**Product**
A petrol-electric crop-spraying quadcopter that carries 16 litres.

**Who needs it and why**
- Spraying contractors who treat small, steep or wet fields that a tractor can't enter.
- They work far from mains power, so they refuel between loads instead of charging.
- They carry the craft by van and repair it in their own yard.

**Targets**
- 16 litres of spray per load; at least 4 l/min through standard 110-015 fan tips at 3 bar.
- At least 20 minutes of flight on one filling of fuel.
- If the engine stops, at least 90 seconds of hover with a full load.
- Empty mass 33 kg at most, for a two-person lift.
- Ready to fly, no more than 2.4 m along either side, so that it can start from a trailer deck.
- Packed without tools into 1,300 x 900 x 750 mm.
- Takes a 75 mm filling nozzle.

**Use and environment**
- Outdoors up to 40 °C, in rain, dust and drifting spray.
- Stands in 120 mm stubble with nothing but its landing gear touching.
- Survives a 3 g landing with full tanks, even on two feet.

**Safety**
- Electrical supply below 60 V DC.
- One control on the craft cuts off every source of power.
- No arm may be released by a single knock.
- Fuel leaks must not reach the electrics.

**Service**
- Blades, arms and electronics are changed with hand tools.

**Volume, cost and making**
- 150 craft a year.
- A middle-priced working machine: cost matters, but less than days lost in the season.
- The maker is a short-run metalworking shop. It has no money for large hard tooling and buys in engines, motors and electronics.

The designer's answer:

**What the limits demand**

1. **Design for 51 kg.** That is 33 kg empty, 16 kg of spray and 2 kg of fuel. I budget 27 kg empty, so 45 kg at take-off.

2. **880 mm propellers on a 1,200 mm square.**
   - Four discs cover 2.43 m². At 51 kg the ideal hover power is 500^1.5 / √(2 × 1.225 × 2.43) = 4.6 kW. At an assumed overall efficiency of 0.64 that is 7.2 kW, which leaves almost nothing of a bought 7.4 kW generator set. At 45 kg it is 5.9 kW.
   - 700 mm propellers would need 7.2 × 880/700, about 9 kW.
   - 1,100 mm propellers would save power, but a folded blade would be 516 mm long and the arm offers 459 mm from rotor to hinge. The chosen blade is 406 mm.
   - Neighbouring discs clear each other by 320 mm. The craft measures 2,080 mm over the tips.

3. **Direct-drive motors, 4.5 N m rated and 9 N m peak.** Hover at 45 kg and an estimated 3,000 rpm takes 5,900 × 0.9 / 4 / 314 = 4.2 N m. At 51 kg it would be 4.8 N m, above the rating until some spray is gone. At 4,300 rpm it rises with speed squared to 8.6 N m, and each rotor lifts about 226 N.

**Liquid above, engine below**

4. **The spray tank reaches down through the body.** A flat tank within the body's outline holds only about 10.3 litres. Making it taller would raise the liquid. Instead a sump behind the engine adds about 5.6 litres and gives the pump a low point to draw from. The engine sits 62 mm ahead of the middle to balance it.

5. **The generator set hangs in a sheet cradle.** Its top plate rests on four rubber buffers above the cradle's floor, so a torn buffer can't drop it. The lowest point is the starter cup, 138 mm above the ground.

**Arms that pack past each other**

6. **Hinges that lean 15°.** With upright hinges the front and rear arms of one side would fold into the same space. Leaning, the front arms go back and down and the rear ones forward and over. After 120° the arm's axis at the rotor has moved 454 × sin 15° = 118 mm up or down.

7. **Carbon tube, 40 x 37 mm.** Aluminium tube of that size would add about 0.56 kg over the four arms. At peak thrust the weakest section, at the antenna-lead hole 274 mm out, sees 226 N × 0.575 m = 130 N m, about 90 MPa without the notch effect at the hole's edge, which must be checked for the tube's layup. Fork and tongue are bonded to their tubes and riveted; socket and motor mount are slit clamps with one rivet each.

8. **A sprung wedge latch.** A threaded sleeve would be simple, but its thread would collect grit and dried spray. I use a 7075 handle with two hooks. Two 42 N springs act 17 mm from its pivot and press the 7.5° flanks behind a hardened pin with 52 N. With friction of 0.15 this draws the joint tight with about 180 N. Peak thrust puts 226 N × 0.459 m = 104 N m on it, far beyond that preload, so the strength of pins and hooks has to be worked out. The wedge has 2.5 mm left for wear. A ring-pull plunger must be drawn before the handle lifts.

9. **Blades on hollow 12 mm pins in double shear.** A 0.1 kg blade with its centre about 0.19 m out pulls 0.1 × 450² × 0.19 = 3.85 kN. That is 25 MPa of shear and about 75 MPa of bending in the pin and 32 MPa of bearing pressure in the 10 mm thick blade root. A wave washer sets the folding friction, so the pin's screw can be fully tightened.

**A dry box between wet neighbours**

10. **Two 2.28 mm aluminium plates, 48 mm apart.** Arm sockets, pillars and spacers join them. Each side panel comes off two pillars from outside. Foam seals the hatch and the sump's opening in each plate. The fuel well passes through a metal sleeve, so leaks fall outside the body; fuel pump, filter and valve hang below it.
   - The lower plate leaves about 3 mm round the sump, to let the tank in. A foam ring under the plate reaches 5 mm in from the edge, so the sump squeezes it.
   - The panels have no gaskets, the sockets' clamps need their slits, and the grommets are wider than their leads. Fuel-proof sealant closes all of these. The two loom grommets, 25 mm wide round a few thin leads, are packed with closed-cell foam first, to carry the sealant. Grooves in the sockets' sides would save 47 g in all, but each would leave an 8 x 25 mm way past a panel's end, too wide for a bead.
   - The side panels are alike, but only the right one has a lead. A closed grommet fills the left one's hole.
   - The arm tubes open into the body too. Wet can enter them by the slot under each speed controller and by the knuckle, whose faces bear only in the middle. A closed-cell foam plug, slit for the leads, goes about 30 mm deep into each stub tube from the knuckle.

11. **Tanks stand on metal.** Flanged inserts hold them 5 mm above the roof, so the bolts clamp metal and not plastic.

**Landing gear**

12. **Two bent 25 x 1.5 mm tube hoops with crossbars.** A 3 g landing at 48 kg, the sum of the parts and full tanks, on two feet puts 706 N on each. The foot lies about 100 mm from the leg's upper axis: 70 N m, or 115 MPa in the tube.

**Power, cooling and spray**

13. **A 50 V bus with a floating 12-cell, 6 Ah pack.** Fully charged it reaches 50.4 V. The arms have no fuses of their own, because a blown one would bring the craft down. Whether the battery's 250 A fuse clears a short before an arm's leads burn is still to be worked out. The stop button has two poles: one opens ignition and fuel valve, the other the battery switch.

14. **One radiator under each front arm.** They start 410 mm from the middle and the rotor's disc starts at 409 mm, so they lie under the disc. The downwash narrows below it, so their inner ends get less air.

15. **A lance under each motor, with two tips.** Eight 015 tips at about 0.59 l/min give 4.7 l/min; the pump delivers 5.

16. **Leads inside, hoses outside.** Except for the short ones between speed controller and motor, arm leads run through the tubes and the 34 mm way in the knuckles. A loose twist in the outer tube holds the 66 mm that folding draws out. Spray and coolant hoses run below, where they can be seen and changed.

**Making 150 a year**
- Arm, hinge and clamp pieces: milled from 6061 bar, the latch handle from 7075, with inside radii that suit ordinary cutters. No casting tool is needed.
- Plates, panels, cradle, tray: laser-cut, then bent where needed, with an inside radius of one thickness.
- Spacers, drain sleeve, blade pins, bushes, lenses, header bottle: turned.
- Leg hoops: bent in the softer T4 state, then aged and drilled in a jig.
- Tanks: rotomoulded HDPE with a 3 mm wall and draft both ways from the parting line.
- Lance holders: moulded in glass-filled nylon, at 600 a year the one small injection tool.
- Header bracket and mast foot: nylon powder printing.
- Bought: engine, motors, controllers, blades, radiators, pumps, carbon tube, sensors, battery and fasteners.

**Assembly and service**
1. Glue the lower sump seal under the lower plate. Fit stub arms, pillars, battery tray, board and modules to the plate, and fill the sockets' slits with sealant.
2. Add spacers, drain sleeve, upper plate, panels and hatch; seal the panels' edges.
3. Build the power unit in its cradle and bolt it up from below.
4. Fit the landing gear, then the finished arms with their latches.
5. Open the hatch, connect the leads to the board and close it. Fit tanks, spray pump, battery, header bottle and mast; connect the hoses. Seal the grommets round their leads, those over the power unit through the hatch before it closes. Fold each arm and press the foam plug into its stub tube, round the leads.
6. Check the motors' directions, then fit the propellers.

An arm comes off once its latch is open, its pivot screw and foam plug are out and its leads and hoses are free; for a front arm the coolant must be drained first. The arms' leads unplug at the board, under the hatch, and the board lifts out there too; for both, the tanks must come off first. Sealant round a panel or a lead is cut with a knife and renewed afterwards; it has to set before the craft meets rain.

**Check against the brief**
- Spray load, 16 litres: to be tested with water; the two parts of the tank add up to just under 16 litres, so a full load stands in the filler neck. With the neck's 0.26 litres, 10.3 + 5.6 + 0.26 makes 16.2.
- Spray flow: to be tested. The tips pass 4.7 l/min at 3 bar; the pump is rated at 5 l/min and must still give that flow at this pressure.
- Flight time: to be tested. At an assumed 0.6 kg/kWh and 6.5 kW, 2 kg of fuel lasts about 30 minutes.
- Hover without engine: to be tested; 266 Wh × 0.8 / 6.5 kW = 118 s.
- Empty mass: not shown yet. The budget is 27 kg, but the parts add up to nearly 30 kg of the 33 allowed, partly from the aluminium plates, and leads, hoses and coolant must still be added. At 30 kg the motors hover at their full 4.5 N m rating while the tank is full; more mass needs larger motors or a higher rating proven at 40 °C.
- Size ready to fly: met, 2,080 mm of 2,400.
- Packed size: about 1,150 x 780 x 650 mm by estimate; to be tested. Folding takes no tools.
- Filling nozzle, 75 mm: met, the neck's bore is 88 mm.
- Stubble, 120 mm: met, 138 mm under the starter cup.
- 40 °C: to be tested. The radiators are small and are the main doubt: the engine's heat must be set against what they can shed, and larger ones fitted if they fall short.
- Rain, dust and drift: to be tested. The panels' edges, the arm sockets' slits and the grommets rely on sealant laid by hand, and the arm tubes on foam plugs pressed in by hand. The test also has to show that the electronics stay cool enough in the closed body.
- 3 g landing: to be tested. The tube holds: even at its bolt hole it sees at most about 150 MPa, and 6061-T6 yields at about 240. But the leg clamps resist turning on the arm by friction alone. Their grip must be shown to exceed 706 N × 0.076 m = 54 N m, or they need a pin.
- Below 60 V: met with the battery on the bus, 50.4 V; not shown without it, and the stop button takes it off while the generator still turns. The generator's overshoot then, and when load drops suddenly, is to be worked out and tested; if it reaches 60 V, the bus needs a voltage clamp.
- One stop control: met, its two poles cut off engine and battery.
- Arm release: met, it takes the plunger and then the handle.
- Fuel kept from electrics: met inside the body, by the sleeve and the outside fuel line; missed below it, where a drip from the tank's outlet elbow lands on the obstacle radar. A metal drip tray must go between them and drain clear of the radar, its lead and the hot mufflers; the room for it is tight and has to be worked out.
- Hand-tool service: met, though the electronics and the arms' plugs are slow to reach.
- Cost: not costed.

I haven't yet drawn the drip tray or the arm tubes' foam plugs in the model below. No craft should be released to fly without them.

design.py (build123d, millimetres) builds the pieces and their assembly, and ends with product, the parts list, where each made piece names the folder of its shop programs. Its other words: bodies: what moves as one, the first standing still; joins: how the copies of a body hold; joints: a tree, each at 0 in the pose drawn; stops: copies that meet at the end of a range; springs: their two ends; cables: drawn only; order: each copy with the way it comes from, and how far; show: about six seconds of the product at work; yearly: how many are made in a year; spec: the ratings, loads, sizes and flows of such a product; drives: what moves each axis; tools: tool points with their payload; balances: it walks, flies, swims or balances. Part 1 of 5:

FILE: design.py
"""Petrol-electric crop-spraying quadcopter, 16 litres: four folding arms, a generator set under the body, four lances."""

import math
from functools import cache

from build123d import *


# ---------------------------------------------------------------- stock and fits
PANEL_T, BRACKET_T, PLATE_T, CRADLE_T, THICK_T = 1.21, 1.9, 2.28, 3.04, 4.76  # sheet gauges
SLIP, GLUE_GAP = 0.04, 0.2  # a tube is this much under its nominal size; a bonded seat is this much over it
SLIT, SPLIT = 1.5, 1  # saw cut of a slit clamp; gap of a two-piece clamp
BLEND, SMALL_BLEND = 7.5, 4.2  # inside corners of milled pieces
LEAD_IN = 0.5
PITCH = {3: 0.5, 4: 0.7, 5: 0.8, 6: 1, 8: 1, 10: 1}
CLEAR = {3: 3.4, 4: 4.5, 5: 5.5, 6: 6.6}

# ---------------------------------------------------------------- arms: stations are measured from the craft's middle
ARM_Z, MOTOR_SPACING = 426, 1200
MOTOR_R = MOTOR_SPACING / math.sqrt(2)
TUBE_D, TUBE_BORE, SLEEVE_D, WAY_D = 40, 37, 47, 34  # standard 40 x 37 carbon arm tube
SOCKET_R, LEG_R, FOLD_R, CLIP_R = 205, 274, 390, 570
ESC_R, ESC_L, ESC_W, ESC_TOP, ESC_FEET = 728, 132, 52, 52, (-54, 54)
RADIATOR_R, RADIATOR_L, RADIATOR_W, RADIATOR_H, RADIATOR_FEET = 545, 270, 90, 25, (-100, 100)
PROP_POSE = {"front right": 96, "rear right": 90, "rear left": 88, "front left": 91}
SPIN = {"front right": -1, "rear right": 1, "rear left": -1, "front left": 1}  # 1 is counter-clockwise from above
ARMS = [("front right", -45, 1), ("rear right", 45, -1), ("rear left", 135, 1), ("front left", 225, -1)]  # heading; side of the hinge
# Blind rivets in jig-drilled holes clock each tube in its seats and lock it there
RIVET_D, RIVET_HOLE, RIVET_SPOT_D, RIVET_SEAT_R = 4, 4.1, 9, 23.1
SOCKET_RIVET_X, FORK_RIVET_X, TONGUE_RIVET_X, MOUNT_RIVET_X = 11, -24, 28, -42

SOCKET_L, SOCKET_W, SOCKET_COLLAR, SOCKET_SEAT = 30, 64, 22, 26  # inside the body
SOCKET_SCREWS = [(x, y) for x in (-24, -6) for y in (-26, 26)]
SOCKET_PINCH, KEY_HOLE = (-15, 26, -11), 6  # turned from below, through the lower plate

KNUCKLE_L, KNUCKLE_H, KNUCKLE_STOP, RIB_Y, RIB_L, EAR_ROOT = 44, 48, 5, 32, 20, 22
PIVOT_Y, PIVOT_D, EAR_R, TONGUE_T, FOLD_ANGLE = 38, 8, 9.5, 25, 120
KNUCKLE_ROLL = 15  # the hinges lean: the front arms fold back and down, the rear ones forward and over them
SHOULDER_L, SHOULDER_THREAD_L, SHOULDER_NECK_L, PIN_L = 50, 11, 2.6, 50  # ISO 7379 pivot screw, ISO 8734 latch pins
BUSH_D, BUSH_L, BUSH_FLANGE_D, BUSH_FLANGE_T = 10, 11, 16, 1.5
FORK_GAP = TONGUE_T + 2 * BUSH_FLANGE_T + 0.1
LAND_Y, LAND_RELIEF = 8, 1  # the fork bears on a land in its middle, so the latch also draws the pivot tight
NOSE_R, NOSE_REACH = 4, 9  # the tongue's folded stop
LATCH_X, CATCH_X, LATCH_Y, PIN_D, LATCH_BOSS_R, LUG_H, STEP_Y, TOE_Y = -20, 7.5, -29.5, 6, 6, 38, -16, -37.3
WEDGE_ANGLE, WEDGE_ROOM = 7.5, 2.5  # the hooks are self-locking wedges with room to draw further
CATCH_Y = round(LATCH_Y + (CATCH_X - LATCH_X) * math.tan(math.radians(WEDGE_ANGLE)), 1)
CATCH_LUG_L, CATCH_LUG_Y, HOOK_X, HOOK_SLOT, HOOK_Y, HOOK_RAMP, WEB_Y, WEB_T = 15, -32.5, 20.5, 7.5, -22, 9, -39, 3.8
HANDLE = [(-KNUCKLE_L, 24, 3), (22, 24, 3), (32, 11, 8), (48, 11, 8), (62, 16.5, 8), (90, 3, 2)]  # half outline: x, z, corner
SPRING_X, SPRING_Z, SPRING_D, SPRING_WIRE, SPRING_FREE, SPRING_COILS, SPRING_SEAT = -37, (-9, 9), 11, 1.3, 27, 5.5, 1.5  # 42 N each
SPRING_L = -WEB_Y - SLEEVE_D / 2 + 2 * SPRING_SEAT
SAFETY_AT, SAFETY_THREAD, SAFETY_PIN_D, SAFETY_STROKE, SAFETY_H, SAFETY_RING_D = (-8, -30.5), 8, 4, 4, 11, 13  # the plunger that locks the handle
SAFETY_HOLE, SAFETY_OFFSET = 5.7, 0.4  # lets the wedge draw further but not lift
CHEEK_T = (KNUCKLE_H - LUG_H) / 2 - 0.2

MOUNT_X, MOUNT_D, MOUNT_SEAT, MOUNT_SLIT_END, SAW_D = (-54, 42), 48, 64, -4, 50
DECK_L, DECK_W, DECK_Z, DECK_T = 52, 67, 34, 7
MOTOR_SCREWS = [(x, y) for x in (-16, 16) for y in (-29, 29)]
LANCE_X, PAD_L, PAD_W, PAD_Z, MOUNT_PINCH_Z = -17, 62, 32, -33, -26.5
LANCE_SCREWS = [(x, y) for x in (-15, 15) for y in (-10, 10)]
MOUNT_PINCH_X = (LANCE_X - 24, LANCE_X)
FLUTE_X, FLUTE_W, FLUTE_DEPTH, WAIST_X, WAIST_W = (-32, -10, 12), 10, 1.5, 30, 6
LENS_D, LENS_L, LENS_EDGE, LENS_SPIGOT_D, LENS_SPIGOT_L, LENS_BORE, LENS_DEPTH = 45, 15, 10, 36, 8, 30, 14
LENS_SPIGOT_R = LENS_SPIGOT_D / 2 - 0.08  # leaves room for glue
LENS_SCREW_Z, LENS_SCREW_SEAT, LENS_GROOVE_W, LENS_GROOVE_D = -4, 23.5, 3.5, 34  # two screws reach into a groove of the spigot

MOTOR_D, MOTOR_H, MOTOR_BOSS_H, MOTOR_SHAFT_D = 100, 38, 3, 12
BEARING_D, BEARING_W, BEARING_Z = 24, 6, (3, 23)  # 6901
HUB_W, HUB_T, HUB_PILOT_D, HUB_FLUTE_D, BLADE_X, ROOT_T, WASHER_T = 30, 12, 10, 8.4, 34, 10, 1.6
# A blade pulls with 3.9 kN at full speed; it turns on a hollow pin that hub and hub plate carry in double shear
BLADE_PIN_D, BLADE_PIN_SEAT, BLADE_PIN_HEAD_D, BLADE_PIN_HEAD_T, BLADE_BOLT = 12, 3, 16, 1.5, 6
THRUST_WASHER, WAVE_WASHER, WAVE_GAP = (24, 12.2, 1.5), (18, 12.2, 0.2), 0.7  # outside, bore, thickness; the wave washer is 1.38 high when free
HUB_H = HUB_T + ROOT_T + 2 * THRUST_WASHER[2] + WAVE_GAP
HUB_SCREWS = [(x, y) for x in (-8.5, 8.5) for y in (-8.5, 8.5)]
PROP_D = 880
BLADE_L = PROP_D / 2 - BLADE_X
# Blade sections from the pivot: station, chord, leading edge, thickness, pitch angle
BLADE_ROOT = [(14, 27, 13.5, 9.2, 0), (26, 36, 16, 9, 7), (38, 60, 21, 8.5, 17), (50, 73, 24, 8, 20), (62, 77, 25, 7.5, 21)]
BLADE_SPAN = [BLADE_ROOT[-1], (126, 78, 27, 6.2, 16), (190, 69, 24, 5.1, 11.5), (254, 59, 20, 4.3, 9), (318, 49, 16, 3.4, 7), (382, 37, 10, 2.5, 6)]
BLADE_TIP = [BLADE_SPAN[-1], (394, 31, 5, 2.1, 6), (BLADE_L, 17, -6, 1.5, 6)]

HOLDER_L, HOLDER_W, HOLDER_T, HOLDER_D, HOLDER_H, HOLDER_PORT_Z, HOLDER_PORT_X = 56, 36, 4, 21, 54, -28, 13
LANCE_D, LANCE_WALL, LANCE_L, LANCE_SEAT = 15, 1.5, 120, 15
NOZZLE_FORK_Z, NOZZLE_ANGLE, NOZZLE_REACH = -46, 42, 20

CLAMP_EAR_Y, CLAMP_EAR_Z, CLAMP_SCREW_Y = 33.5, 7.5, 29
TUBE_CAP_W, LEG_CLAMP_W, LEG_CLAMP_X = 12, 32, (-9, 9)
POST_D, POST_WALL, POST_L, STRAP_W, STRAP_SCREW_Y = 8, 1.5, 40, 14, 40
RTK_PAD_W, RTK_PAD_Z, RTK_BASE_D, RTK_BASE_H, RTK_STUD_L, RTK_D, RTK_H = 26, 33, 32, 17, 12, 22, 37
RTK_GROOVE_Z, RTK_GROOVE_W, RTK_GROOVE_D = 7, 2, 30.6
LINK_D, LINK_H = 14, 34  # radio antennas on the rear leg clamps

# ---------------------------------------------------------------- landing gear
LEG_D, LEG_WALL, LEG_BEND_R = 25, 1.5, 60
LEG_BOSS_D, LEG_BOSS_Z, LEG_SEAT_Z, LEG_BOLT_Z, LEG_SPOT = 30, (-30, -62), -32, -48, 0.8
LEG_XY = LEG_R / math.sqrt(2)
KNEE_Z, TOE, ARCH = 318, (314, -272, -32), (272, -70, 76)
FOOT_D, FOOT_START, FOOT_RUN = 46, 0.3, 62  # foam sleeve: the share of the bend that it leaves bare, and how far it runs on
CROSSBARS = {"Front crossbar": (1, 143), "Rear crossbar": (-1, 178)}  # end of the craft, height
BAR_D, BAR_BORE, BAR_END_D, BAR_END_L, BAR_SEAT, BAR_TONGUE_T, BAR_TONGUE_L = 18, 16, 21, 28, 23, 6, 14
BAR_EYE_D, BAR_EYE_Z = 11, 4.5
COLLAR_D, COLLAR_H, COLLAR_BOLT_X, COLLAR_EAR_X, COLLAR_EAR_W = 30, 12, (-21, 23), (-25, 28), 14

# ---------------------------------------------------------------- body
GAP = 48
FLOOR, CEILING = ARM_Z - GAP / 2, ARM_Z + GAP / 2
BELLY, ROOF = FLOOR - PLATE_T, CEILING + PLATE_T
BODY_X, BODY_Y, NOSE_X, NOSE_RETURN_X = 170, 223, 108, 123.5
PANEL_INSET, PANEL_H, END_PANEL_X, END_PANEL_TURN, END_PANEL_RETURN, SIDE_PANEL_L = 4.5, GAP - 0.2, 104, 75, 53, 236
SEAM_Z, SEAM_W, SEAM_DEPTH, SEAM_X = 5, 0.6, 0.3, 101
PILLAR_W, PILLAR_SCREW_Z, END_PILLAR_X, SIDE_PILLAR_Y = 10, (-10, 10), 64, 93  # each panel unscrews from two pillars
WALLS = {"nose": (0, BODY_Y, END_PILLAR_X), "tail": (180, BODY_Y, END_PILLAR_X), "right": (90, BODY_X, SIDE_PILLAR_Y), "left": (270, BODY_X, SIDE_PILLAR_Y)}
PILLAR_INSET = PANEL_INSET + (PANEL_T + PILLAR_W) / 2
PILOT_L, PILOT_PLAY = 2, 0.2  # spigots that stand in the plates' holes
SPACER_D, SPACER_BORE, TANK_BOLT_HOLE = 15, 10, 12.5  # the wide bore takes up the tanks' shrinkage
DRAIN_D, DRAIN_BORE, DRAIN_HOLE = 38, 34, 36.4  # walls the fuel well off from the electrics
CLINCH = {3: (4.2, 6.3, 1.5), 4: (5.4, 7.9, 2)}  # hole, body, height
WIDE_WASHER = {4: (12, 4.3, 1.6), 6: (17, 6.4, 3)}  # DIN 7349
FUEL_BOLTS = [(x, -178) for x in (-102, 102)]
SPRAY_BOLTS = [(-145, -72), (145, -72), (-105, 178), (105, 178)]
CAMERA_W, CAMERA_H, CAMERA_L, CAMERA_SCREW_X, CAMERA_LEAD_X, LAMP_X, BUTTON_AT, PILOT_AT = 90, 34, 26, 22, -33, 31, (85, 3), (-86, 3)
SIDE_FOOT_Y, SIDE_FOOT_L, SIDE_FOOT_T, SIDE_FOOT_H, SIDE_POST_X, SIDE_GROMMET_Y = 45, 78, 8, 40, 39, -10
SIDE_FOOT_SCREWS = [(y, z) for y in (-32, 32) for z in (-14, 14)]
# On the tail panel, seen from behind
POLE_Z, POLE_D, TAIL_LEAD_OUT = 11, 10, 23
TAIL_GROMMETS = [(87, POLE_Z), (87, -POLE_Z)]
FUSE_AT, FUSE_HOLDER, FUSE_SCREWS = (20, POLE_Z), (72, 24, 31), [(-22, 0), (22, 0)]
INLET_AT, INLET, INLET_SCREWS, BATTERY_PLUG_L = (-42, 0), (28, 44, 31), [(0, -9), (0, 9)], 24
BOARD_L, BOARD_W, BOARD_T, BOARD_R, BOARD_Y, BOARD_LIFT = 150, 100, 2, 4, -88, 10
BOARD_HOLES = [(x, y) for x in (-70, 0, 70) for y in (-45, 45)]
ARM_PLUGS, CAN_PLUG_X, CAN_PLUG_Y = [(1, -22), (1, 22), (-1, 22), (-1, -22)], 62, 6  # side of the board, y
XT90_PITCH, XT90_W, XT90_H, XT90_PLUG_L, XT90_NOSE_L, XT90_PIN_D = 10.9, 21, 10.4, 20, 11, 4.5
XT90_PIN_X, XT90_LEG_HOLE = BOARD_L / 2 - 24.5, 3.8
BUS_PLUGS, TERMINAL_H = {"generator plus": (14, -36), "generator minus": (38, -36), "battery plus": (-14, 36), "battery minus": (-38, 36)}, 10
TERMINAL_PITCH, TERMINAL_HOLE = 2.54, 1.5  # 5 x 5 press-fit pins each
SMALL_PLUGS = {"pump": (48, 43), "starter": (-48, -43), "12 V": (-14, -43), "controller": (16, 43)}
# The board lifts out through a sealed hatch in the upper plate; the clinch nuts' bodies set the gasket's squeeze
HATCH_Y, HATCH_W, HATCH_L, HATCH_R, HATCH_RIM, HATCH_SCREW_RIM, HATCH_GASKET_T = -71, 160, 146, 8, 14, 8.5, 2
MODULES = {  # inside the body: place, size
    "Flight controller": ((26, 4), (72, 50, 18)), "Receiver": ((-130, -40), (46, 30, 14)),
    "Engine controller": ((128, 6), (50, 80, 22)), "Ignition module": ((-122, 58), (40, 60, 20)), "Main switch": ((-44, 14), (52, 32, 14))}
SWITCH_STUD_X, STUD_D, STUD_H = (-14, 14), 10, 8
COOLANT_PUMP_AT, COOLANT_PUMP_PITCH = (116, -88), 36
FUEL_PUMP_AT, FUEL_PUMP_D, FUEL_PUMP_L, FUEL_PUMP_PITCH = (-147, 56), 26, 64, 48  # under the body
GROMMETS = {"Grommet": (16, 12, PANEL_T), "Blind grommet": (16, 0, PANEL_T), "Loom grommet": (30, 25, PLATE_T), "Power grommet": (15, 11, PLATE_T), "Lead grommet": (12, 7, PLATE_T), "Cradle grommet": (14, 8, CRADLE_T)}  # hole, bore, panel
POWER_WAY_Y = -155
WAYS = {  # in the lower plate
    "left": (-125, 0, "Loom grommet"), "right": (126, 74, "Loom grommet"), "radar": (-46, -156, "Lead grommet"), "servo": (-20, -156, "Lead grommet"),
    "coolant": (138, -52, "Lead grommet"), "starter": (-120, -88, "Lead grommet"),
    **{name: (BUS_PLUGS[name][0], POWER_WAY_Y, "Power grommet") for name in ("generator plus", "generator minus")}}

# ---------------------------------------------------------------- tanks
TANK_GAP, INSERT_FLANGE_D = 5, 18  # the tanks stand on their inserts' flanges, so the bolts clamp metal only
PAD_D, PAD_T, FUEL_RESTS = 20, 6, [(-120, -126), (120, -126)]
SEAL_T, SEAL_W = 7, 8  # foam round the sump
LOWER_SEAL_T, LOWER_SEAL_RIMS = 5, (-3, 5.5)  # under the lower plate: the sump squeezes the inner rim, the outer one clears the cradle
TANK_Z = ROOF + TANK_GAP
TANK_WALL, TANK_EDGE, TANK_DRAFT = 3, 10, 1.5
TANK_X, TANK_Y, TANK_NOSE_X, TANK_CORNER_Y, TANK_SPLIT_Y = 177, 222, 107, 126, -102
SHOULDER_H, TANK_H, SHOULDER_IN = 72, 95, 22
CROWN_X, CROWN_Y, CROWN_H, CROWN_CUT, BROW_X = 118, (-168, 196), 117, 30, 66
FILLER_Y, FILLER_D, FILLER_H, FILLER_CAP_D = 0, 100, 44, 112
FUEL_FILLER_Y, FUEL_FILLER_D, FUEL_FILLER_H, FUEL_CAP_D = -156, 52, 22, 61
BOSS_H, NECK_WALL = 4, 6  # under the caps
SUMP_X, SUMP_Y, SUMP_DEPTH, SUMP_COVE = 86, (36, 188), 248, 8
SUMP_OUTLET, FUEL_OUTLET, OUTLET_D, SPRAY_ELBOW_REACH = (-30, 66), (0, -188), 14, 22
WELL_D, WELL_DEPTH, ELBOW_Z, ELBOW_REACH, PROBE_L = 30, 53, -14, 16, 135  # the fuel leaves from a well, under the body
SPRAY_BARB, FUEL_BARB = (9, 6.4), (5.8, 4)  # outside and bore
PUMP_Y, PUMP_SCREWS = 135, [(x, y) for x in (-25, 25) for y in (-30, 30)]
INSERTS = {4: (5, 8), 6: (9, 10)}  # barrel, its length
TRAY_W, TRAY_Y, TRAY_H, TRAY_FLANGE, TRAY_STRAP_X, TRAY_LIP_L, TRAY_LIP_Z = 162, 197, 112, 26, (-58, 58), 40, (-106, -82)  # the lips end below the pack's leads
TRAY_SCREWS = [(s * END_PILLAR_X, BODY_Y - PILLAR_INSET) for s in (-1, 1)]
TERRAIN_RADAR, TERRAIN_Y, TERRAIN_SCREW_X = (88, 46, 9), 285, 38  # behind the battery, with a clear view down
BATTERY, BAND_W, BAND_T = (165, 50, 86), 20, 1.5
TRAY_FLOOR = BRACKET_T + BATTERY[1]
BOTTLE_D, BOTTLE_BORE, BOTTLE_H, BOTTLE_FLOOR, BOTTLE_Z, BOTTLE_RING_H = 42, 36, 100, 5, 410, 24
BARB_D, BARB_L, BARB_BORE, BEAD_D, BEAD_Z = 9.8, 14, 6, 10.8, -9.5
NECK_D, NECK_H, NECK_SPIGOT_L, NECK_BORE, NECK_THREAD_L, NECK_PITCH = 38, 24, 8, 28, 7, 1.5
NECK_THROAT, NECK_SEAT_Z = 22, 2  # the cap's valve shuts here
OVERFLOW_Z = 9
MAST_D, MAST_SOCKET_D, MAST_SOCKET_TOP, MAST_SEAT, MAST_TOP, PUCK_D, PUCK_H = 6, 10, 520, 104, 602, 55, 13

# ---------------------------------------------------------------- power unit
CRADLE_W, CRADLE_Y, CRADLE_Z, CRADLE_FLANGE, CRADLE_WINDOW_D = 184, (-170, 0), 330, 30, 72
CRADLE_SCREWS = [(s * x, y) for s in (-1, 1) for x, y in ((62, CRADLE_Y[0] - 20), (78, CRADLE_Y[1] + 20))]
RADAR_WAY = (-46, 372)
CRADLE_FRONT_HOLES = [(*RADAR_WAY, GROMMETS["Cradle grommet"][0]), (-82, 378, 4.5), (-82, 354, 4.5), *((78, z, 4.5) for z in (350, 359, 368, 377)),
                      *((x, 385, 3.5) for x in (-66, -59, 52, 59, 66))]
CRADLE_NOTCH_W, CRADLE_NOTCH_Y = 36, -180  # for the fuel outlet
CRANK_Y, BUFFER_D, BUFFER_H = -62, 20, 20
BUFFERS = [(x, CRANK_Y + y) for x in (-68, 68) for y in (-36, 36)]
ENGINE_SCREWS = [(x, y) for x in (-15, 15) for y in (-15, 15)]
ENGINE_TOP = CRADLE_Z + CRADLE_T + BUFFER_H
CYLINDER_Z, INTAKE_Z, THROTTLE_Y, FILTER_Y, SERVO_Z, GENERATOR_D, GENERATOR_Z = 258, 250, -124, (-146, -218), 296, 98, (148, 194)
SERVO_SCREWS = [(-34.85, -5), (14.65, 5)]  # ears of a standard servo
CAN_AT, CAN_D, CAN_WALL, CAN_Z, CAN_L, CAN_TURN, CAN_CAP_T = (77, -145), 50, 1.5, 202, 106, 20, 1.52
PIPE_D, PIPE_START, STUB_L, STUB_Z, STUB_DROP, INLET_L, INLET_Z = 28, 16, 72, 286, 10, 22, 266
FLANGE_L, FLANGE_W, FLANGE_SCREW_Y, BAND_Z, BAND_SCREW_X, GASKET_T = 76, 36, 31, 240, 33, 0.8
BAFFLE_HOLE_D, BAFFLE_PITCH, BAFFLE_GRID, WEEP_D, WEEP_Z = 7, 10, (4, 4), 2.5, 3
FLANGE_FACE = PIPE_START + INLET_L + 2
RECTIFIER_AT, RECTIFIER, RECTIFIER_PITCH = (26, -139), (80, 42, 28), 60
PHASE_STUDS, RECTIFIER_SPIGOT_L, RECTIFIER_WATER_Z = [(x, -125) for x in (28, 42, 56)], 12, 13
MANIFOLD_Z, MANIFOLD_SCREW_X, MANIFOLD_T = 345, 39, 16
RADAR_W, RADAR_T, RADAR_Z, RADAR_SCREWS = 59, 24, 351, [(-18, 364), (18, 364)]
SHELF_W, SHELF_Y, SHELF_Z, SHELF_TOP, SHELF_SCREWS, GUARD_L = 92, -226, 317, 382, [(-38, -210), (38, -210)], 46

# ---------------------------------------------------------------- features
CUT = Mode.SUBTRACT
ON_END = (Align.CENTER, Align.CENTER, Align.MIN)
UP, DOWN, OUT, IN, LEFT, RIGHT = (0, 0, 1), (0, 0, -1), (1, 0, 0), (-1, 0, 0), (0, 1, 0), (0, -1, 0)


def block(x0, x1, y0, y1, z0, z1, mode=Mode.ADD):
    with Locations(((x0 + x1) / 2, (y0 + y1) / 2, (z0 + z1) / 2)):
        Box(abs(x1 - x0), abs(y1 - y0), abs(z1 - z0), mode=mode)


def rod(d, at, way, length, mode=Mode.ADD, end_d=None):
    """A cylinder, or a cone that ends in end_d, from a point along a direction."""
    with Locations(Plane(at, z_dir=way)):
        if end_d is None:
            Cylinder(d / 2, length, align=ON_END, mode=mode)
        else:
            Cone(d / 2, end_d / 2, length, align=ON_END, mode=mode)


def outline(corners, plane=Plane.XY):
    """A closed polygon; a third number rounds that corner."""
    with BuildSketch(plane) as sketch:
        Polygon(*[c[:2] for c in corners], align=None)
        for x, y, r in (c for c in corners if len(c) > 2 and c[2]):
            fillet(sketch.vertices().sort_by_distance((x, y, 0))[0], r)
    return sketch.sketch


def turned(profile):
    """Revolves a half section of (radius, z) corners about Z."""
    revolve(outline(profile, Plane.XZ), Axis.Z)


def ring_with_lugs(d, lugs, blend, plane):
    """A disc with rectangular lugs (u0, u1, v0, v1) that run into it with a radius."""
    with BuildSketch(plane) as sketch:
        Circle(d / 2)
        for u0, u1, v0, v1 in lugs:
            with Locations(((u0 + u1) / 2, (v0 + v1) / 2)):
                Rectangle(u1 - u0, v1 - v0)
        on_lug = lambda v: any(min(abs(v.X - u0), abs(v.X - u1), abs(v.Y - v0), abs(v.Y - v1)) < 1e-4 for u0, u1, v0, v1 in lugs)
        fillet([v for v in sketch.vertices() if abs(math.hypot(v.X, v.Y) - d / 2) < 1e-4 and on_lug(v)], blend)
    return sketch.sketch


def strip(line, t, plane):
    """Section of bent sheet along its middle line; the inside radius is one thickness."""
    points = [Vector(*p) for p in line]
    ways = [(b - a).normalized() for a, b in zip(points, points[1:])]
    sides = {1: [], -1: []}
    for k, point in enumerate(points):
        before, after = ways[max(k - 1, 0)], ways[min(k, len(ways) - 1)]
        mitre = Vector(-(before.Y + after.Y), before.X + after.X) / (1 + before.dot(after)) * t / 2
        turn = before.cross(after).Z
        for side, corners in sides.items():
            corner = point + mitre * side
            corners.append((corner.X, corner.Y, 0 if abs(turn) < 1e-9 else t if turn * side > 0 else 2 * t))
    return outline(sides[1] + sides[-1][::-1], plane)


def hole(at, along, d, depth, **more):
    """A plain hole; flat=True gives it a flat floor, ream=True a reamed wall, bore=True a bored one."""
    return dict(at=tuple(at), along=tuple(along), d=d, depth=depth, **more)


def tapped(at, along, thread, length, through=False):
    """A tapped hole with its core drilled three pitches deeper."""
    pitch = PITCH[thread]
    return hole(at, along, round(thread - pitch, 1), length + (0 if through else 3 * pitch), tap=thread, pitch=pitch, tap_depth=length, through=through)


def drill(holes):
    for h in holes:
        rod(h["d"], h["at"], h["along"], h["depth"], CUT)
        if "tap" in h:
            rod(h["tap"], h["at"], h["along"], h["tap_depth"], CUT)


def bore(d, at, way, depth):
    """A seat with a lead-in chamfer at its mouth."""
    rod(d, at, way, depth, CUT)
    rod(d + 2 * LEAD_IN, at, way, LEAD_IN, CUT, d)


def tube(d, inside, length, way=UP):
    rod(d, (0, 0, 0), way, length)
    rod(inside, (0, 0, 0), way, length, CUT)


def rivet_holes(x, side, outside):
    """A spot face and its hole in the top (1) or the underside (-1) of a tube's seat."""
    return [hole((x, 0, side * outside), (0, 0, -side), RIVET_SPOT_D, outside - RIVET_SEAT_R, flat=True),
            hole((x, 0, side * RIVET_SEAT_R), (0, 0, -side), RIVET_HOLE, RIVET_SEAT_R - TUBE_BORE / 2, through=True)]


# ---------------------------------------------------------------- body
def body_outline():
    diagonal = SOCKET_R * math.sqrt(2)
    quarter = [(NOSE_X, -BODY_Y, 4), (NOSE_RETURN_X, NOSE_RETURN_X - diagonal, 4), (BODY_X, BODY_X - diagonal, 4)]
    half = quarter + [(x, -y, r) for x, y, r in quarter[::-1]]
    return outline(half + [(-x, -y, r) for x, y, r in half])


def socket_screw_places():
    return [(Rot(0, 0, heading) * Pos(SOCKET_R + x, y)).position for _, heading, _ in ARMS for x, y in SOCKET_SCREWS]


def module_screws(name):
    (x, y), (w, l, _) = MODULES[name]
    return [(x + s * (w / 2 - 8) * (w > l), y + s * (l / 2 - 8) * (l > w)) for s in (-1, 1)]


def pillars(wall):
    """The two pillars behind a panel, at the height of the arms, with y inward."""
    heading, edge, along = WALLS[wall]
    return [Rot(0, 0, heading) * Pos(s * along, PILLAR_INSET - edge, ARM_Z) for s in (-1, 1)]


def sump_opening(margin, mode=Mode.ADD):
    with Locations((0, sum(SUMP_Y) / 2)):
        RectangleRounded(2 * (SUMP_X + margin), SUMP_Y[1] - SUMP_Y[0] + 2 * margin, 12 + margin, mode=mode)


SCREWED_MODULES = ("Engine controller", "Ignition module", "Main switch")
COOLANT_PUMP_SCREWS = [(COOLANT_PUMP_AT[0], COOLANT_PUMP_AT[1] + s * COOLANT_PUMP_PITCH / 2) for s in (-1, 1)]
FUEL_PUMP_SCREWS = [(FUEL_PUMP_AT[0], FUEL_PUMP_AT[1] + s * FUEL_PUMP_PITCH / 2) for s in (-1, 1)]
PILLAR_PLACES = [(at.position.X, at.position.Y) for wall in WALLS for at in pillars(wall)]
HATCH_SCREWS = [(i * (HATCH_W / 2 + HATCH_SCREW_RIM) / 3, HATCH_Y + k * (HATCH_L / 2 + HATCH_SCREW_RIM) / 3) for i in (-3, -1, 1, 3) for k in (-3, -1, 1, 3) if 3 in (abs(i), abs(k))]
CLINCH_HOLE, UPPER_MARGIN = CLINCH[4][0], SUMP_COVE + 2


def body_plate(window_margin, hatch, holes):
    with BuildPart() as plate:
        extrude(body_outline(), PLATE_T, dir=UP)
        with BuildSketch():
            sump_opening(window_margin)
            if hatch:
                with Locations((0, HATCH_Y)):
                    RectangleRounded(HATCH_W, HATCH_L, HATCH_R)
            with Locations(*socket_screw_places(), *PILLAR_PLACES):
                Circle(CLEAR[4] / 2)
            with Locations(*FUEL_BOLTS, *SPRAY_BOLTS):
                Circle(TANK_BOLT_HOLE / 2)
            for x, y, d in [*holes, (*FUEL_OUTLET, DRAIN_HOLE)]:
                with Locations((x, y)):
                    Circle(d / 2)
        extrude(amount=PLATE_T, mode=CUT)
    return plate.part


def make_lower_plate():
    small = [(x, y + BOARD_Y) for x, y in BOARD_HOLES] + [p for name in SCREWED_MODULES for p in module_screws(name)] + COOLANT_PUMP_SCREWS + FUEL_PUMP_SCREWS
    keys = [(Rot(0, 0, heading) * Pos(SOCKET_R + SOCKET_PINCH[0], SOCKET_PINCH[1])).position for _, heading, _ in ARMS]
    return body_plate(2, False, [*((*p, CLEAR[3]) for p in small), *((*p, CLINCH_HOLE) for p in CRADLE_SCREWS), *((p.X, p.Y, KEY_HOLE) for p in keys), *((x, y, GROMMETS[kind][0]) for x, y, kind in WAYS.values())])


def make_upper_plate():
    return body_plate(UPPER_MARGIN, True, [(*p, CLINCH[3][0]) for p in HATCH_SCREWS])


def hatch_layer(t, hole_d, window):
    with BuildPart() as layer:
        with BuildSketch():
            with Locations((0, HATCH_Y)):
                RectangleRounded(HATCH_W + 2 * HATCH_RIM, HATCH_L + 2 * HATCH_RIM, HATCH_RIM - HATCH_SCREW_RIM)
                if window:
                    RectangleRounded(HATCH_W, HATCH_L, HATCH_R, mode=CUT)
            with Locations(*HATCH_SCREWS):
                Circle(hole_d / 2, mode=CUT)
        extrude(amount=t)
    return layer.part


def make_hatch():
    return hatch_layer(PANEL_T, CLEAR[3], False)


def make_hatch_gasket():
    return hatch_layer(HATCH_GASKET_T, CLINCH[3][1] + 0.3, True)


def make_sump_seal():
    """Shuts the gap between the upper plate and the spray tank; it runs round the two rear inserts."""
    rear = [p for p in SPRAY_BOLTS if p[1] > 0]
    with BuildPart() as seal:
        with BuildSketch():
            sump_opening(UPPER_MARGIN + SEAL_W)
            with Locations(*rear):
                Circle(INSERT_FLANGE_D / 2 + SEAL_W - 2)
                Circle(INSERT_FLANGE_D / 2 + 0.5, mode=CUT)
            sump_opening(UPPER_MARGIN, CUT)
        extrude(amount=SEAL_T)
    return seal.part


def make_lower_sump_seal():
    """Shuts the gap between the lower plate and the sump."""
    inner, outer = LOWER_SEAL_RIMS
    with BuildPart() as seal:
        with BuildSketch():
            sump_opening(outer)
            sump_opening(inner, CUT)
        extrude(amount=LOWER_SEAL_T)
    return seal.part


def end_panel_line():
    turn = math.radians(END_PANEL_TURN)
    x, y = END_PANEL_X + END_PANEL_RETURN * math.cos(turn), END_PANEL_RETURN * math.sin(turn)
    return [(-x, y), (-END_PANEL_X, 0), (END_PANEL_X, 0), (x, y)]


def end_panel(holes, seams=()):
    with BuildPart() as panel:
        extrude(strip(end_panel_line(), PANEL_T, Plane.XY), PANEL_H / 2, both=True)
        screws = [(s * END_PILLAR_X, z, CLEAR[3]) for s in (-1, 1) for z in PILLAR_SCREW_Z]
        drill(hole((x, -PANEL_T, z), LEFT, d, 2 * PANEL_T) for x, z, d in holes + screws)
        for x0, x1 in seams:
            block(x0, x1, -PANEL_T, SEAM_DEPTH - PANEL_T / 2, SEAM_Z - SEAM_W / 2, SEAM_Z + SEAM_W / 2, CUT)
    return panel.part


NOSE_SEAMS = [(-SEAM_X, PILOT_AT[0] - 4), (PILOT_AT[0] + 4, -CAMERA_W / 2), (CAMERA_W / 2, BUTTON_AT[0] - 11)]


def make_nose_panel():
    return end_panel([(*BUTTON_AT, 19.2), (*PILOT_AT, 5.3), (CAMERA_LEAD_X, 0, 10), (-CAMERA_SCREW_X, 0, CLEAR[3]), (CAMERA_SCREW_X, 0, CLEAR[3])], NOSE_SEAMS)


TAIL_SCREWS = [(x + u, z + v) for (x, z), screws in ((FUSE_AT, FUSE_SCREWS), (INLET_AT, INLET_SCREWS)) for u, v in screws]


def make_tail_panel():
    return end_panel([*((*p, GROMMETS["Grommet"][0]) for p in TAIL_GROMMETS), *((*p, CLEAR[3]) for p in TAIL_SCREWS)])


def make_side_panel():
    with BuildPart() as panel:
        Box(PANEL_T, SIDE_PANEL_L, PANEL_H)
        drill(hole((-PANEL_T, s * SIDE_PILLAR_Y, z), OUT, CLEAR[3], 2 * PANEL_T) for s in (-1, 1) for z in PILLAR_SCREW_Z)
        drill(hole((-PANEL_T, SIDE_FOOT_Y + y, z), OUT, CLINCH_HOLE, 2 * PANEL_T) for y, z in SIDE_FOOT_SCREWS)
        drill([hole((-PANEL_T, SIDE_GROMMET_Y, 0), OUT, 16, 2 * PANEL_T)])
    return panel.part


def pilot_profile(d, plate_hole):
    """The upper end of a tube that stands between the plates, from its tip to its shoulder."""
    r, tip = (plate_hole - PILOT_PLAY) / 2, GAP / 2 + PILOT_L
    return [(r - LEAD_IN, tip), (r, tip - LEAD_IN), (r, GAP / 2), (d / 2, GAP / 2)]


def piloted_tube(d, inside, plate_hole):
    end = [(inside / 2, GAP / 2 + PILOT_L), *pilot_profile(d, plate_hole)]
    with BuildPart() as part:
        turned(end + [(r, -z) for r, z in end[::-1]])
    return part.part


def make_spacer():
    return piloted_tube(SPACER_D, SPACER_BORE, TANK_BOLT_HOLE)


def make_drain_sleeve():
    return piloted_tube(DRAIN_D, DRAIN_BORE, DRAIN_HOLE)


PILLAR_HOLES = [*(tapped((0, 0, s * GAP / 2), (0, 0, -s), 4, 8) for s in (1, -1)), *(tapped((0, -PILLAR_W / 2, z), LEFT, 3, PILLAR_W, through=True) for z in PILLAR_SCREW_Z)]


def make_panel_pillar():
    """Ties the two plates together and carries a panel; those at the tail also carry the battery tray."""
    with BuildPart() as pillar:
        Box(PILLAR_W, PILLAR_W, GAP)
        drill(PILLAR_HOLES)
    return pillar.part


def make_tank_pad():
    with BuildPart() as pad:
        tube(PAD_D, CLEAR[6], PAD_T)
    return pad.part


SOCKET_HOLES = [
    *(tapped((x, y, s * GAP / 2), (0, 0, -s), 4, 8) for x, y in SOCKET_SCREWS for s in (1, -1)),
    hole((*SOCKET_PINCH[:2], -GAP / 2), UP, 9, GAP / 2 + SOCKET_PINCH[2], flat=True),
    hole(SOCKET_PINCH, UP, CLEAR[5], -SOCKET_PINCH[2], flat=True),
    tapped((*SOCKET_PINCH[:2], 0), UP, 5, 11),
    *rivet_holes(SOCKET_RIVET_X, -1, SLEEVE_D / 2)]


def make_arm_socket():
    with BuildPart() as socket:
        block(-SOCKET_L, 0, -SOCKET_W / 2, SOCKET_W / 2, -GAP / 2, GAP / 2)  # solid sides, for the panels' sealant
        rod(SLEEVE_D, (0, 0, 0), OUT, SOCKET_COLLAR)
        bore(TUBE_D, (SOCKET_COLLAR, 0, 0), IN, SOCKET_COLLAR + SOCKET_SEAT)
        rod(WAY_D, (0, 0, 0), IN, SOCKET_L, CUT)
        block(-SOCKET_L, SOCKET_COLLAR, 0, SOCKET_W, -SLIT / 2, SLIT / 2, CUT)
        drill(SOCKET_HOLES)
    return socket.part


def make_distribution_board():
    with BuildPart() as board:
        with BuildSketch():
            RectangleRounded(BOARD_L, BOARD_W, BOARD_R)
            with Locations(*BOARD_HOLES):
                Circle(1.6, mode=CUT)
            with Locations(*((side * XT90_PIN_X, y + s * XT90_PITCH / 2) for side, y in ARM_PLUGS for s in (1, -1))):
                Circle(XT90_LEG_HOLE / 2, mode=CUT)
            with Locations(*BUS_PLUGS.values()):
                with GridLocations(TERMINAL_PITCH, TERMINAL_PITCH, 5, 5):
                    Circle(TERMINAL_HOLE / 2, mode=CUT)
        extrude(amount=BOARD_T)
    return board.part


# ---------------------------------------------------------------- fold knuckle
FORK_HOLES = [
    hole((0, PIVOT_Y, KNUCKLE_H / 2), DOWN, PIVOT_D, KNUCKLE_H, ream=True, through=True),
    hole((LATCH_X, LATCH_Y, LUG_H / 2), DOWN, PIN_D - 0.03, LUG_H, ream=True, through=True),
    hole((SAFETY_AT[0], SAFETY_AT[1] + SAFETY_OFFSET, LUG_H / 2), DOWN, SAFETY_HOLE, LUG_H, through=True),
    *(h for s in (1, -1) for h in rivet_holes(FORK_RIVET_X, s, KNUCKLE_H / 2)),
    *(hole((SPRING_X, -SLEEVE_D / 2 - 1, z), LEFT, SPRING_D + 0.5, SPRING_SEAT + 1, flat=True) for z in SPRING_Z)]


def make_fold_fork():
    """The toe of its lug catches the handle while the arm is folded."""
    side, boss = SLEEVE_D / 2, LATCH_X - LATCH_BOSS_R
    corners = [(-KNUCKLE_L, -side), (boss, -side), (boss, LATCH_Y - LATCH_BOSS_R, 4), (-LAND_RELIEF, TOE_Y, 1), (0, -LAND_Y), (0, LAND_Y),
               (-LAND_RELIEF, PIVOT_Y), (1 - EAR_R, PIVOT_Y), (-EAR_ROOT, side), (-KNUCKLE_L, side)]
    with BuildPart() as fork:
        with BuildSketch() as plan:
            add(outline(corners))
            with Locations((0, PIVOT_Y)):
                Circle(EAR_R)
        with BuildSketch() as rounded:
            add(offset(offset(plan.sketch, BLEND, mode=Mode.PRIVATE), -BLEND, mode=Mode.PRIVATE))
        extrude(rounded.sketch, KNUCKLE_H / 2, both=True)
        for s in (1, -1):  # room for the handle's hooks
            block(-KNUCKLE_L, 0, -KNUCKLE_L, STEP_Y, s * LUG_H / 2, s * KNUCKLE_H, CUT)
        block(-KNUCKLE_L, 2 * EAR_R, side, 2 * PIVOT_Y, -FORK_GAP / 2, FORK_GAP / 2, CUT)
        bore(TUBE_D + GLUE_GAP, (-KNUCKLE_L, 0, 0), OUT, KNUCKLE_L - KNUCKLE_STOP)
        rod(WAY_D, (0, 0, 0), IN, KNUCKLE_L, CUT)
        drill(FORK_HOLES)
    return fork.part


TONGUE_HOLES = [
    hole((0, PIVOT_Y, TONGUE_T / 2), DOWN, BUSH_D, TONGUE_T, ream=True, through=True),
    hole((CATCH_X, CATCH_Y, LUG_H / 2), DOWN, PIN_D - 0.03, LUG_H, ream=True, through=True),
    *(h for s in (1, -1) for h in rivet_holes(TONGUE_RIVET_X, s, SLEEVE_D / 2))]


def make_fold_tongue():
    folded = Vector(-NOSE_REACH, SLEEVE_D / 2 + NOSE_R - PIVOT_Y)  # the nose when it lies on the fork
    nose = folded.rotate(Axis.Z, -FOLD_ANGLE)
    spread = math.degrees(math.acos((EAR_R - NOSE_R) / nose.length))
    left, right = (nose.normalized().rotate(Axis.Z, s * spread) for s in (1, -1))
    pivot = Vector(0, PIVOT_Y)
    front = Vector(-BLEND, PIVOT_Y - math.sqrt((EAR_R + BLEND) ** 2 - BLEND ** 2))
    back = Vector(math.sqrt((EAR_R + BLEND) ** 2 - (RIB_Y + BLEND - PIVOT_Y) ** 2), RIB_Y + BLEND)
    on_ear = lambda centre: pivot + (centre - pivot).normalized() * EAR_R
    rib, catch = (0, RIB_Y, -TONGUE_T / 2, TONGUE_T / 2), (CATCH_LUG_Y, 0, -LUG_H / 2, LUG_H / 2)
    with BuildPart() as tongue:
        rod(SLEEVE_D, (0, 0, 0), OUT, KNUCKLE_L)
        extrude(ring_with_lugs(SLEEVE_D, [rib], BLEND, Plane.YZ), RIB_L, dir=OUT)
        extrude(ring_with_lugs(SLEEVE_D, [rib, catch], BLEND, Plane.YZ), CATCH_LUG_L, dir=OUT)
        with BuildSketch():
            with BuildLine():
                RadiusArc((0, front.Y), on_ear(front), -BLEND)
                RadiusArc(on_ear(front), pivot + left * EAR_R, EAR_R)
                Line(pivot + left * EAR_R, pivot + nose + left * NOSE_R)
                RadiusArc(pivot + nose + left * NOSE_R, pivot + nose + right * NOSE_R, NOSE_R)
                Line(pivot + nose + right * NOSE_R, pivot + right * EAR_R)
                RadiusArc(pivot + right * EAR_R, on_ear(back), EAR_R)
                RadiusArc(on_ear(back), (back.X, RIB_Y), -BLEND)
                Polyline((back.X, RIB_Y), (back.X, front.Y), (0, front.Y))
            make_face()
        extrude(amount=TONGUE_T / 2, both=True)
        bore(TUBE_D + GLUE_GAP, (KNUCKLE_L, 0, 0), IN, KNUCKLE_L - KNUCKLE_STOP)
        rod(WAY_D, (0, 0, 0), OUT, KNUCKLE_L, CUT)
        drill(TONGUE_HOLES)
    return tongue.part


HANDLE_HOLES = [
    hole((LATCH_X, LATCH_Y, KNUCKLE_H / 2), DOWN, PIN_D + 0.1, KNUCKLE_H, through=True),
    *(tapped((*SAFETY_AT, s * KNUCKLE_H / 2), (0, 0, -s), SAFETY_THREAD, CHEEK_T, through=True) for s in (1, -1)),  # either cheek may be the lower one
    *(hole((SPRING_X, WEB_Y, z), RIGHT, SPRING_D + 0.5, SPRING_SEAT, flat=True) for z in SPRING_Z)]


def make_latch_handle():
    """The catch pin lifts the hooks by their ramps; the springs then drive their flanks behind it until all play is gone."""
    with BuildPart() as handle:
        extrude(outline(HANDLE + [(x, -z, r) for x, z, r in HANDLE[::-1]], Plane.XZ.offset(-HOOK_Y)), HOOK_Y - WEB_Y + WEB_T, dir=RIGHT)
        block(-2 * KNUCKLE_L, HOOK_X, WEB_Y, 0, CHEEK_T - KNUCKLE_H / 2, KNUCKLE_H / 2 - CHEEK_T, CUT)
        block(HOOK_X, 2 * HANDLE[-1][0], WEB_Y, 0, -KNUCKLE_H, KNUCKLE_H, CUT)
        extrude(outline([(HOOK_X, HOOK_Y - HOOK_RAMP), (HOOK_X, HOOK_Y), (HOOK_X - HOOK_RAMP, HOOK_Y)]), KNUCKLE_H, both=True, mode=CUT)
        flank = CATCH_X + PIN_D / 2
        block(flank - HOOK_SLOT, flank, CATCH_Y - PIN_D / 2 - WEDGE_ROOM, 0, -KNUCKLE_H, KNUCKLE_H, CUT)
        drill(HANDLE_HOLES)
    return handle.part


def latch_travel():
    """The angle at which the heels of the handle's cheeks meet the fork."""
    heel, cheek = KNUCKLE_L + LATCH_X, HOOK_Y - LATCH_Y
    return round(math.degrees(math.asin((STEP_Y - LATCH_Y) / math.hypot(heel, cheek)) - math.atan2(cheek, heel)), 1)


BUSH_BORE, BUSH_PRESS = PIVOT_D + 0.05, 0.04
BUSH_PROFILE = [(BUSH_D / 2 - 0.3, -BUSH_L), ((BUSH_D + BUSH_PRESS) / 2, 0.6 - BUSH_L), ((BUSH_D + BUSH_PRESS) / 2, 0), (BUSH_FLANGE_D / 2, 0),
                (BUSH_FLANGE_D / 2, BUSH_FLANGE_T - LEAD_IN), (BUSH_FLANGE_D / 2 - LEAD_IN, BUSH_FLANGE_T)]


def make_pivot_bush():
    with BuildPart() as bush:
        turned([(BUSH_BORE / 2, -BUSH_L), *BUSH_PROFILE, (BUSH_BORE / 2, BUSH_FLANGE_T)])
    return bush.part


def make_latch_spring():
    with BuildPart() as spring:
        tube(SPRING_D, SPRING_D - 2 * SPRING_WIRE, SPRING_L)
    return spring.part


# ---------------------------------------------------------------- arm tip
MOUNT_HOLES = [
    *(hole((x, y, DECK_Z), DOWN, CLEAR[4], DECK_T, through=True) for x, y in MOTOR_SCREWS),
    *(tapped((LANCE_X + x, y, PAD_Z), UP, 3, 7) for x, y in LANCE_SCREWS),
    *(hole((x, PAD_W / 2, MOUNT_PINCH_Z), RIGHT, CLEAR[4], PAD_W / 2, flat=True) for x in MOUNT_PINCH_X),
    *(tapped((x, -PAD_W / 2, MOUNT_PINCH_Z), LEFT, 4, PAD_W / 2 - SLIT / 2, through=True) for x in MOUNT_PINCH_X),
    *(hole((MOUNT_X[1] + LENS_SCREW_Z, s * MOUNT_D / 2, 0), (0, -s, 0), 6.5, MOUNT_D / 2 - LENS_SCREW_SEAT, flat=True) for s in (1, -1)),
    *(tapped((MOUNT_X[1] + LENS_SCREW_Z, s * LENS_SCREW_SEAT, 0), (0, -s, 0), 3, LENS_SCREW_SEAT - LENS_SPIGOT_D / 2 + 0.1, through=True) for s in (1, -1)),
    *rivet_holes(MOUNT_RIVET_X, 1, MOUNT_D / 2)]
MOUNT_SAW_Z = -WAY_D / 2 - SAW_D / 2


def make_motor_mount():
    under = DECK_Z - DECK_T
    centre = Vector(math.sqrt((MOUNT_D / 2 + BLEND) ** 2 - (under - BLEND) ** 2), under - BLEND)
    root = centre.normalized() * MOUNT_D / 2
    with BuildPart() as mount:
        rod(MOUNT_D, (MOUNT_X[0], 0, 0), OUT, MOUNT_X[1] - MOUNT_X[0])
        rod(MOUNT_D + 2, (WAIST_X - WAIST_W / 2, 0, 0), OUT, WAIST_W, CUT)
        rod(MOUNT_D - 2 * FLUTE_DEPTH, (WAIST_X - WAIST_W / 2, 0, 0), OUT, WAIST_W)
        with BuildSketch(Plane.YZ):  # motor deck on its neck
            with BuildLine():
                RadiusArc(root, (centre.X, under), BLEND)
                Polyline((centre.X, under), (DECK_W / 2, under), (DECK_W / 2, DECK_Z), (0, DECK_Z))
                Line((0, 0), root)
                mirror(about=Plane.YZ)
            make_face()
        extrude(amount=DECK_L / 2, both=True)
        extrude(ring_with_lugs(MOUNT_D, [(-PAD_W / 2, PAD_W / 2, PAD_Z, 0)], BLEND, Plane.YZ.offset(LANCE_X - PAD_L / 2)), PAD_L, dir=OUT)
        for x in FLUTE_X:
            for s in (1, -1):
                block(x - FLUTE_W / 2, x + FLUTE_W / 2, s * (MOUNT_D / 2 - FLUTE_DEPTH), s * MOUNT_D, -FLUTE_W, FLUTE_W, CUT)
        bore(TUBE_D, (MOUNT_X[0], 0, 0), OUT, MOUNT_SEAT)
        bore(LENS_SPIGOT_D, (MOUNT_X[1], 0, 0), IN, MOUNT_X[1] - MOUNT_X[0] - MOUNT_SEAT)
        with BuildSketch(Plane.XZ):
            SlotCenterPoint((MOUNT_X[0], MOUNT_SAW_Z), (MOUNT_SLIT_END, MOUNT_SAW_Z), SAW_D)
        extrude(amount=SLIT / 2, both=True, mode=CUT)
        drill(MOUNT_HOLES)
    return mount.part


def make_tip_lens():
    near, far = LENS_SCREW_Z + LENS_GROOVE_W / 2, LENS_SCREW_Z - LENS_GROOVE_W / 2
    groove = [(LENS_SPIGOT_R, near), (LENS_GROOVE_D / 2, near), (LENS_GROOVE_D / 2, far), (LENS_SPIGOT_R, far)]
    with BuildPart() as lens:
        turned([(0, LENS_L), (LENS_D / 2, LENS_L, LENS_EDGE), (LENS_D / 2, 0), (LENS_SPIGOT_R, 0), *groove, (LENS_SPIGOT_R, LEAD_IN - LENS_SPIGOT_L), (LENS_SPIGOT_R - LEAD_IN, -LENS_SPIGOT_L),
                (LENS_BORE / 2, -LENS_SPIGOT_L), (LENS_BORE / 2, LENS_DEPTH - LENS_SPIGOT_L), (0, LENS_DEPTH - LENS_SPIGOT_L)])
    return lens.part

HUB_HOLES = [
    hole((0, 0, HUB_H), DOWN, HUB_PILOT_D, HUB_H, ream=True, through=True),
    *(hole((x, y, HUB_H), DOWN, CLEAR[4], HUB_H, through=True) for x, y in HUB_SCREWS),
    *(hole((s * BLADE_X, 0, HUB_T), DOWN, BLADE_PIN_D, BLADE_PIN_SEAT, flat=True, bore=True) for s in (1, -1)),
    *(tapped((s * BLADE_X, 0, HUB_T - BLADE_PIN_SEAT), DOWN, BLADE_BOLT, HUB_T - BLADE_PIN_SEAT, through=True) for s in (1, -1))]


def make_prop_hub():
    with BuildPart() as hub:
        with BuildSketch():
            SlotCenterToCenter(2 * BLADE_X, HUB_W)
        extrude(amount=HUB_T)
        Box(2 * BLADE_X - HUB_W - 0.1, HUB_W, HUB_H, align=ON_END)  # the pillar is the blades' stop
        for s in (1, -1):
            rod(HUB_FLUTE_D, (0, s * HUB_W / 2, 0), UP, HUB_H, CUT)
        drill(HUB_HOLES)
    return hub.part


HUB_PLATE_HOLES = [hole((s * BLADE_X, 0, CRADLE_T), DOWN, BLADE_PIN_D, CRADLE_T, ream=True, through=True) for s in (1, -1)]


def make_hub_plate():
    with BuildPart() as plate:
        with BuildSketch():
            SlotCenterToCenter(2 * BLADE_X, HUB_W)
            Circle(HUB_PILOT_D / 2, mode=CUT)
            with Locations(*HUB_SCREWS):
                Circle(CLEAR[4] / 2, mode=CUT)
        extrude(amount=CRADLE_T)
        drill(HUB_PLATE_HOLES)
    return plate.part


BLADE_PIN_L, BLADE_PIN_R = HUB_H - HUB_T + BLADE_PIN_SEAT + CRADLE_T, (BLADE_PIN_D - SLIP) / 2
BLADE_PIN_PROFILE = [(BLADE_PIN_R - LEAD_IN, -BLADE_PIN_L), (BLADE_PIN_R, LEAD_IN - BLADE_PIN_L), (BLADE_PIN_R, 0), (BLADE_PIN_HEAD_D / 2, 0), (BLADE_PIN_HEAD_D / 2, BLADE_PIN_HEAD_T)]


def make_blade_pin():
    """Its screw clamps it on the floor of its seat; the wave washer alone sets the blade's friction."""
    with BuildPart() as pin:
        turned([(CLEAR[BLADE_BOLT] / 2, -BLADE_PIN_L), *BLADE_PIN_PROFILE, (CLEAR[BLADE_BOLT] / 2, BLADE_PIN_HEAD_T)])
    return pin.part


HOLDER_HOLES = [tapped((-HOLDER_PORT_X, 0, HOLDER_PORT_Z), OUT, 10, HOLDER_PORT_X - 4, through=True)]


def lance_holder(holes):
    """Moulded, with draft from its top face; the port is drilled and tapped afterwards."""
    with BuildPart() as holder:
        with BuildSketch():
            RectangleRounded(HOLDER_L, HOLDER_W, 6)
        extrude(amount=-HOLDER_T, taper=1)
        rod(HOLDER_D + 1.2, (0, 0, 0), DOWN, HOLDER_H, end_d=HOLDER_D)
        with BuildSketch():
            with Locations((-HOLDER_PORT_X / 2, 0)):
                RectangleRounded(HOLDER_PORT_X + 0.4, 15, 2)
        extrude(amount=HOLDER_PORT_Z - 8, taper=0.6)
        fillet(holder.faces().filter_by_position(Axis.Z, -HOLDER_T, -HOLDER_T)[0].inner_wires()[0].edges(), 1)
        with BuildSketch():  # cored out above the port
            Circle(7.8)
            with Locations((-5, 0)):
                RectangleRounded(11, 9, 2)
        extrude(amount=HOLDER_PORT_Z + 8, taper=1, mode=CUT)
        rod(14, (0, 0, -HOLDER_H), UP, HOLDER_H + HOLDER_PORT_Z + 5.5, CUT, 13)
        rod(LANCE_D + 0.45, (0, 0, -HOLDER_H), UP, LANCE_SEAT, CUT, LANCE_D + 0.1)
        drill([hole((*p, 0), DOWN, CLEAR[3], HOLDER_T) for p in LANCE_SCREWS] + holes)
    return holder.part


def make_lance_holder():
    return lance_holder(HOLDER_HOLES)


def make_lance_tube():
    with BuildPart() as lance:
        tube(LANCE_D, LANCE_D - 2 * LANCE_WALL, LANCE_L)
    return lance.part


# ---------------------------------------------------------------- clamps on the arm tubes
def half_clamp(width, lugs=()):
    """The half of a two-piece clamp that lies above the tube."""
    ears = (-CLAMP_EAR_Y, CLAMP_EAR_Y, -CLAMP_EAR_Z, CLAMP_EAR_Z)
    extrude(ring_with_lugs(SLEEVE_D, [ears, *lugs], SMALL_BLEND, Plane.YZ), width / 2, both=True)
    block(-width, width, -SLEEVE_D, SLEEVE_D, -SLEEVE_D, SPLIT / 2, CUT)
    rod(TUBE_D, (-width, 0, 0), OUT, 2 * width, CUT)


def ear_holes(xs):
    return [hole((x, s * CLAMP_SCREW_Y, SPLIT / 2), UP, CLEAR[4], CLAMP_EAR_Z - SPLIT / 2, through=True) for x in xs for s in (1, -1)]


TUBE_CAP_HOLES = ear_holes([0])
LEG_CAP_HOLES = [*ear_holes(LEG_CLAMP_X), tapped((0, 0, RTK_PAD_Z), DOWN, 10, RTK_PAD_Z - TUBE_D / 2 + 1, through=True)]
LEG_SOCKET_HOLES = [
    *(tapped((x, s * CLAMP_SCREW_Y, SPLIT / 2), UP, 4, CLAMP_EAR_Z - SPLIT / 2, through=True) for x in LEG_CLAMP_X for s in (1, -1)),
    *(hole((s * LEG_BOSS_D / 2, 0, -LEG_BOLT_Z), (-s, 0, 0), 9, LEG_SPOT, flat=True) for s in (1, -1)),
    hole((-LEG_BOSS_D / 2, 0, -LEG_BOLT_Z), OUT, CLEAR[4], LEG_BOSS_D, through=True)]


def make_tube_cap():
    with BuildPart() as cap:
        half_clamp(TUBE_CAP_W)
        drill(TUBE_CAP_HOLES)
    return cap.part


def make_leg_cap():
    with BuildPart() as cap:
        half_clamp(LEG_CLAMP_W, [(-RTK_PAD_W / 2, RTK_PAD_W / 2, 0, RTK_PAD_Z)])
        drill(LEG_CAP_HOLES)
    return cap.part


def make_leg_socket():
    """Drawn with its boss upward."""
    with BuildPart() as socket:
        half_clamp(LEG_CLAMP_W, [(-LEG_CLAMP_W / 2, LEG_CLAMP_W / 2, 0, -LEG_BOSS_Z[0])])
        rod(LEG_BOSS_D, (0, 0, -LEG_BOSS_Z[0]), UP, LEG_BOSS_Z[0] - LEG_BOSS_Z[1])
        bore(LEG_D + 0.1, (0, 0, -LEG_BOSS_Z[1]), DOWN, LEG_SEAT_Z - LEG_BOSS_Z[1])
        drill(LEG_SOCKET_HOLES)
    return socket.part


RTK_RELIEF, RTK_RELIEF_D, RTK_WAY_D, RTK_THREAD_L = 2, 8.4, 4.5, 10
RTK_HOLES = [tapped((0, 0, RTK_BASE_H), DOWN, 10, RTK_THREAD_L)]
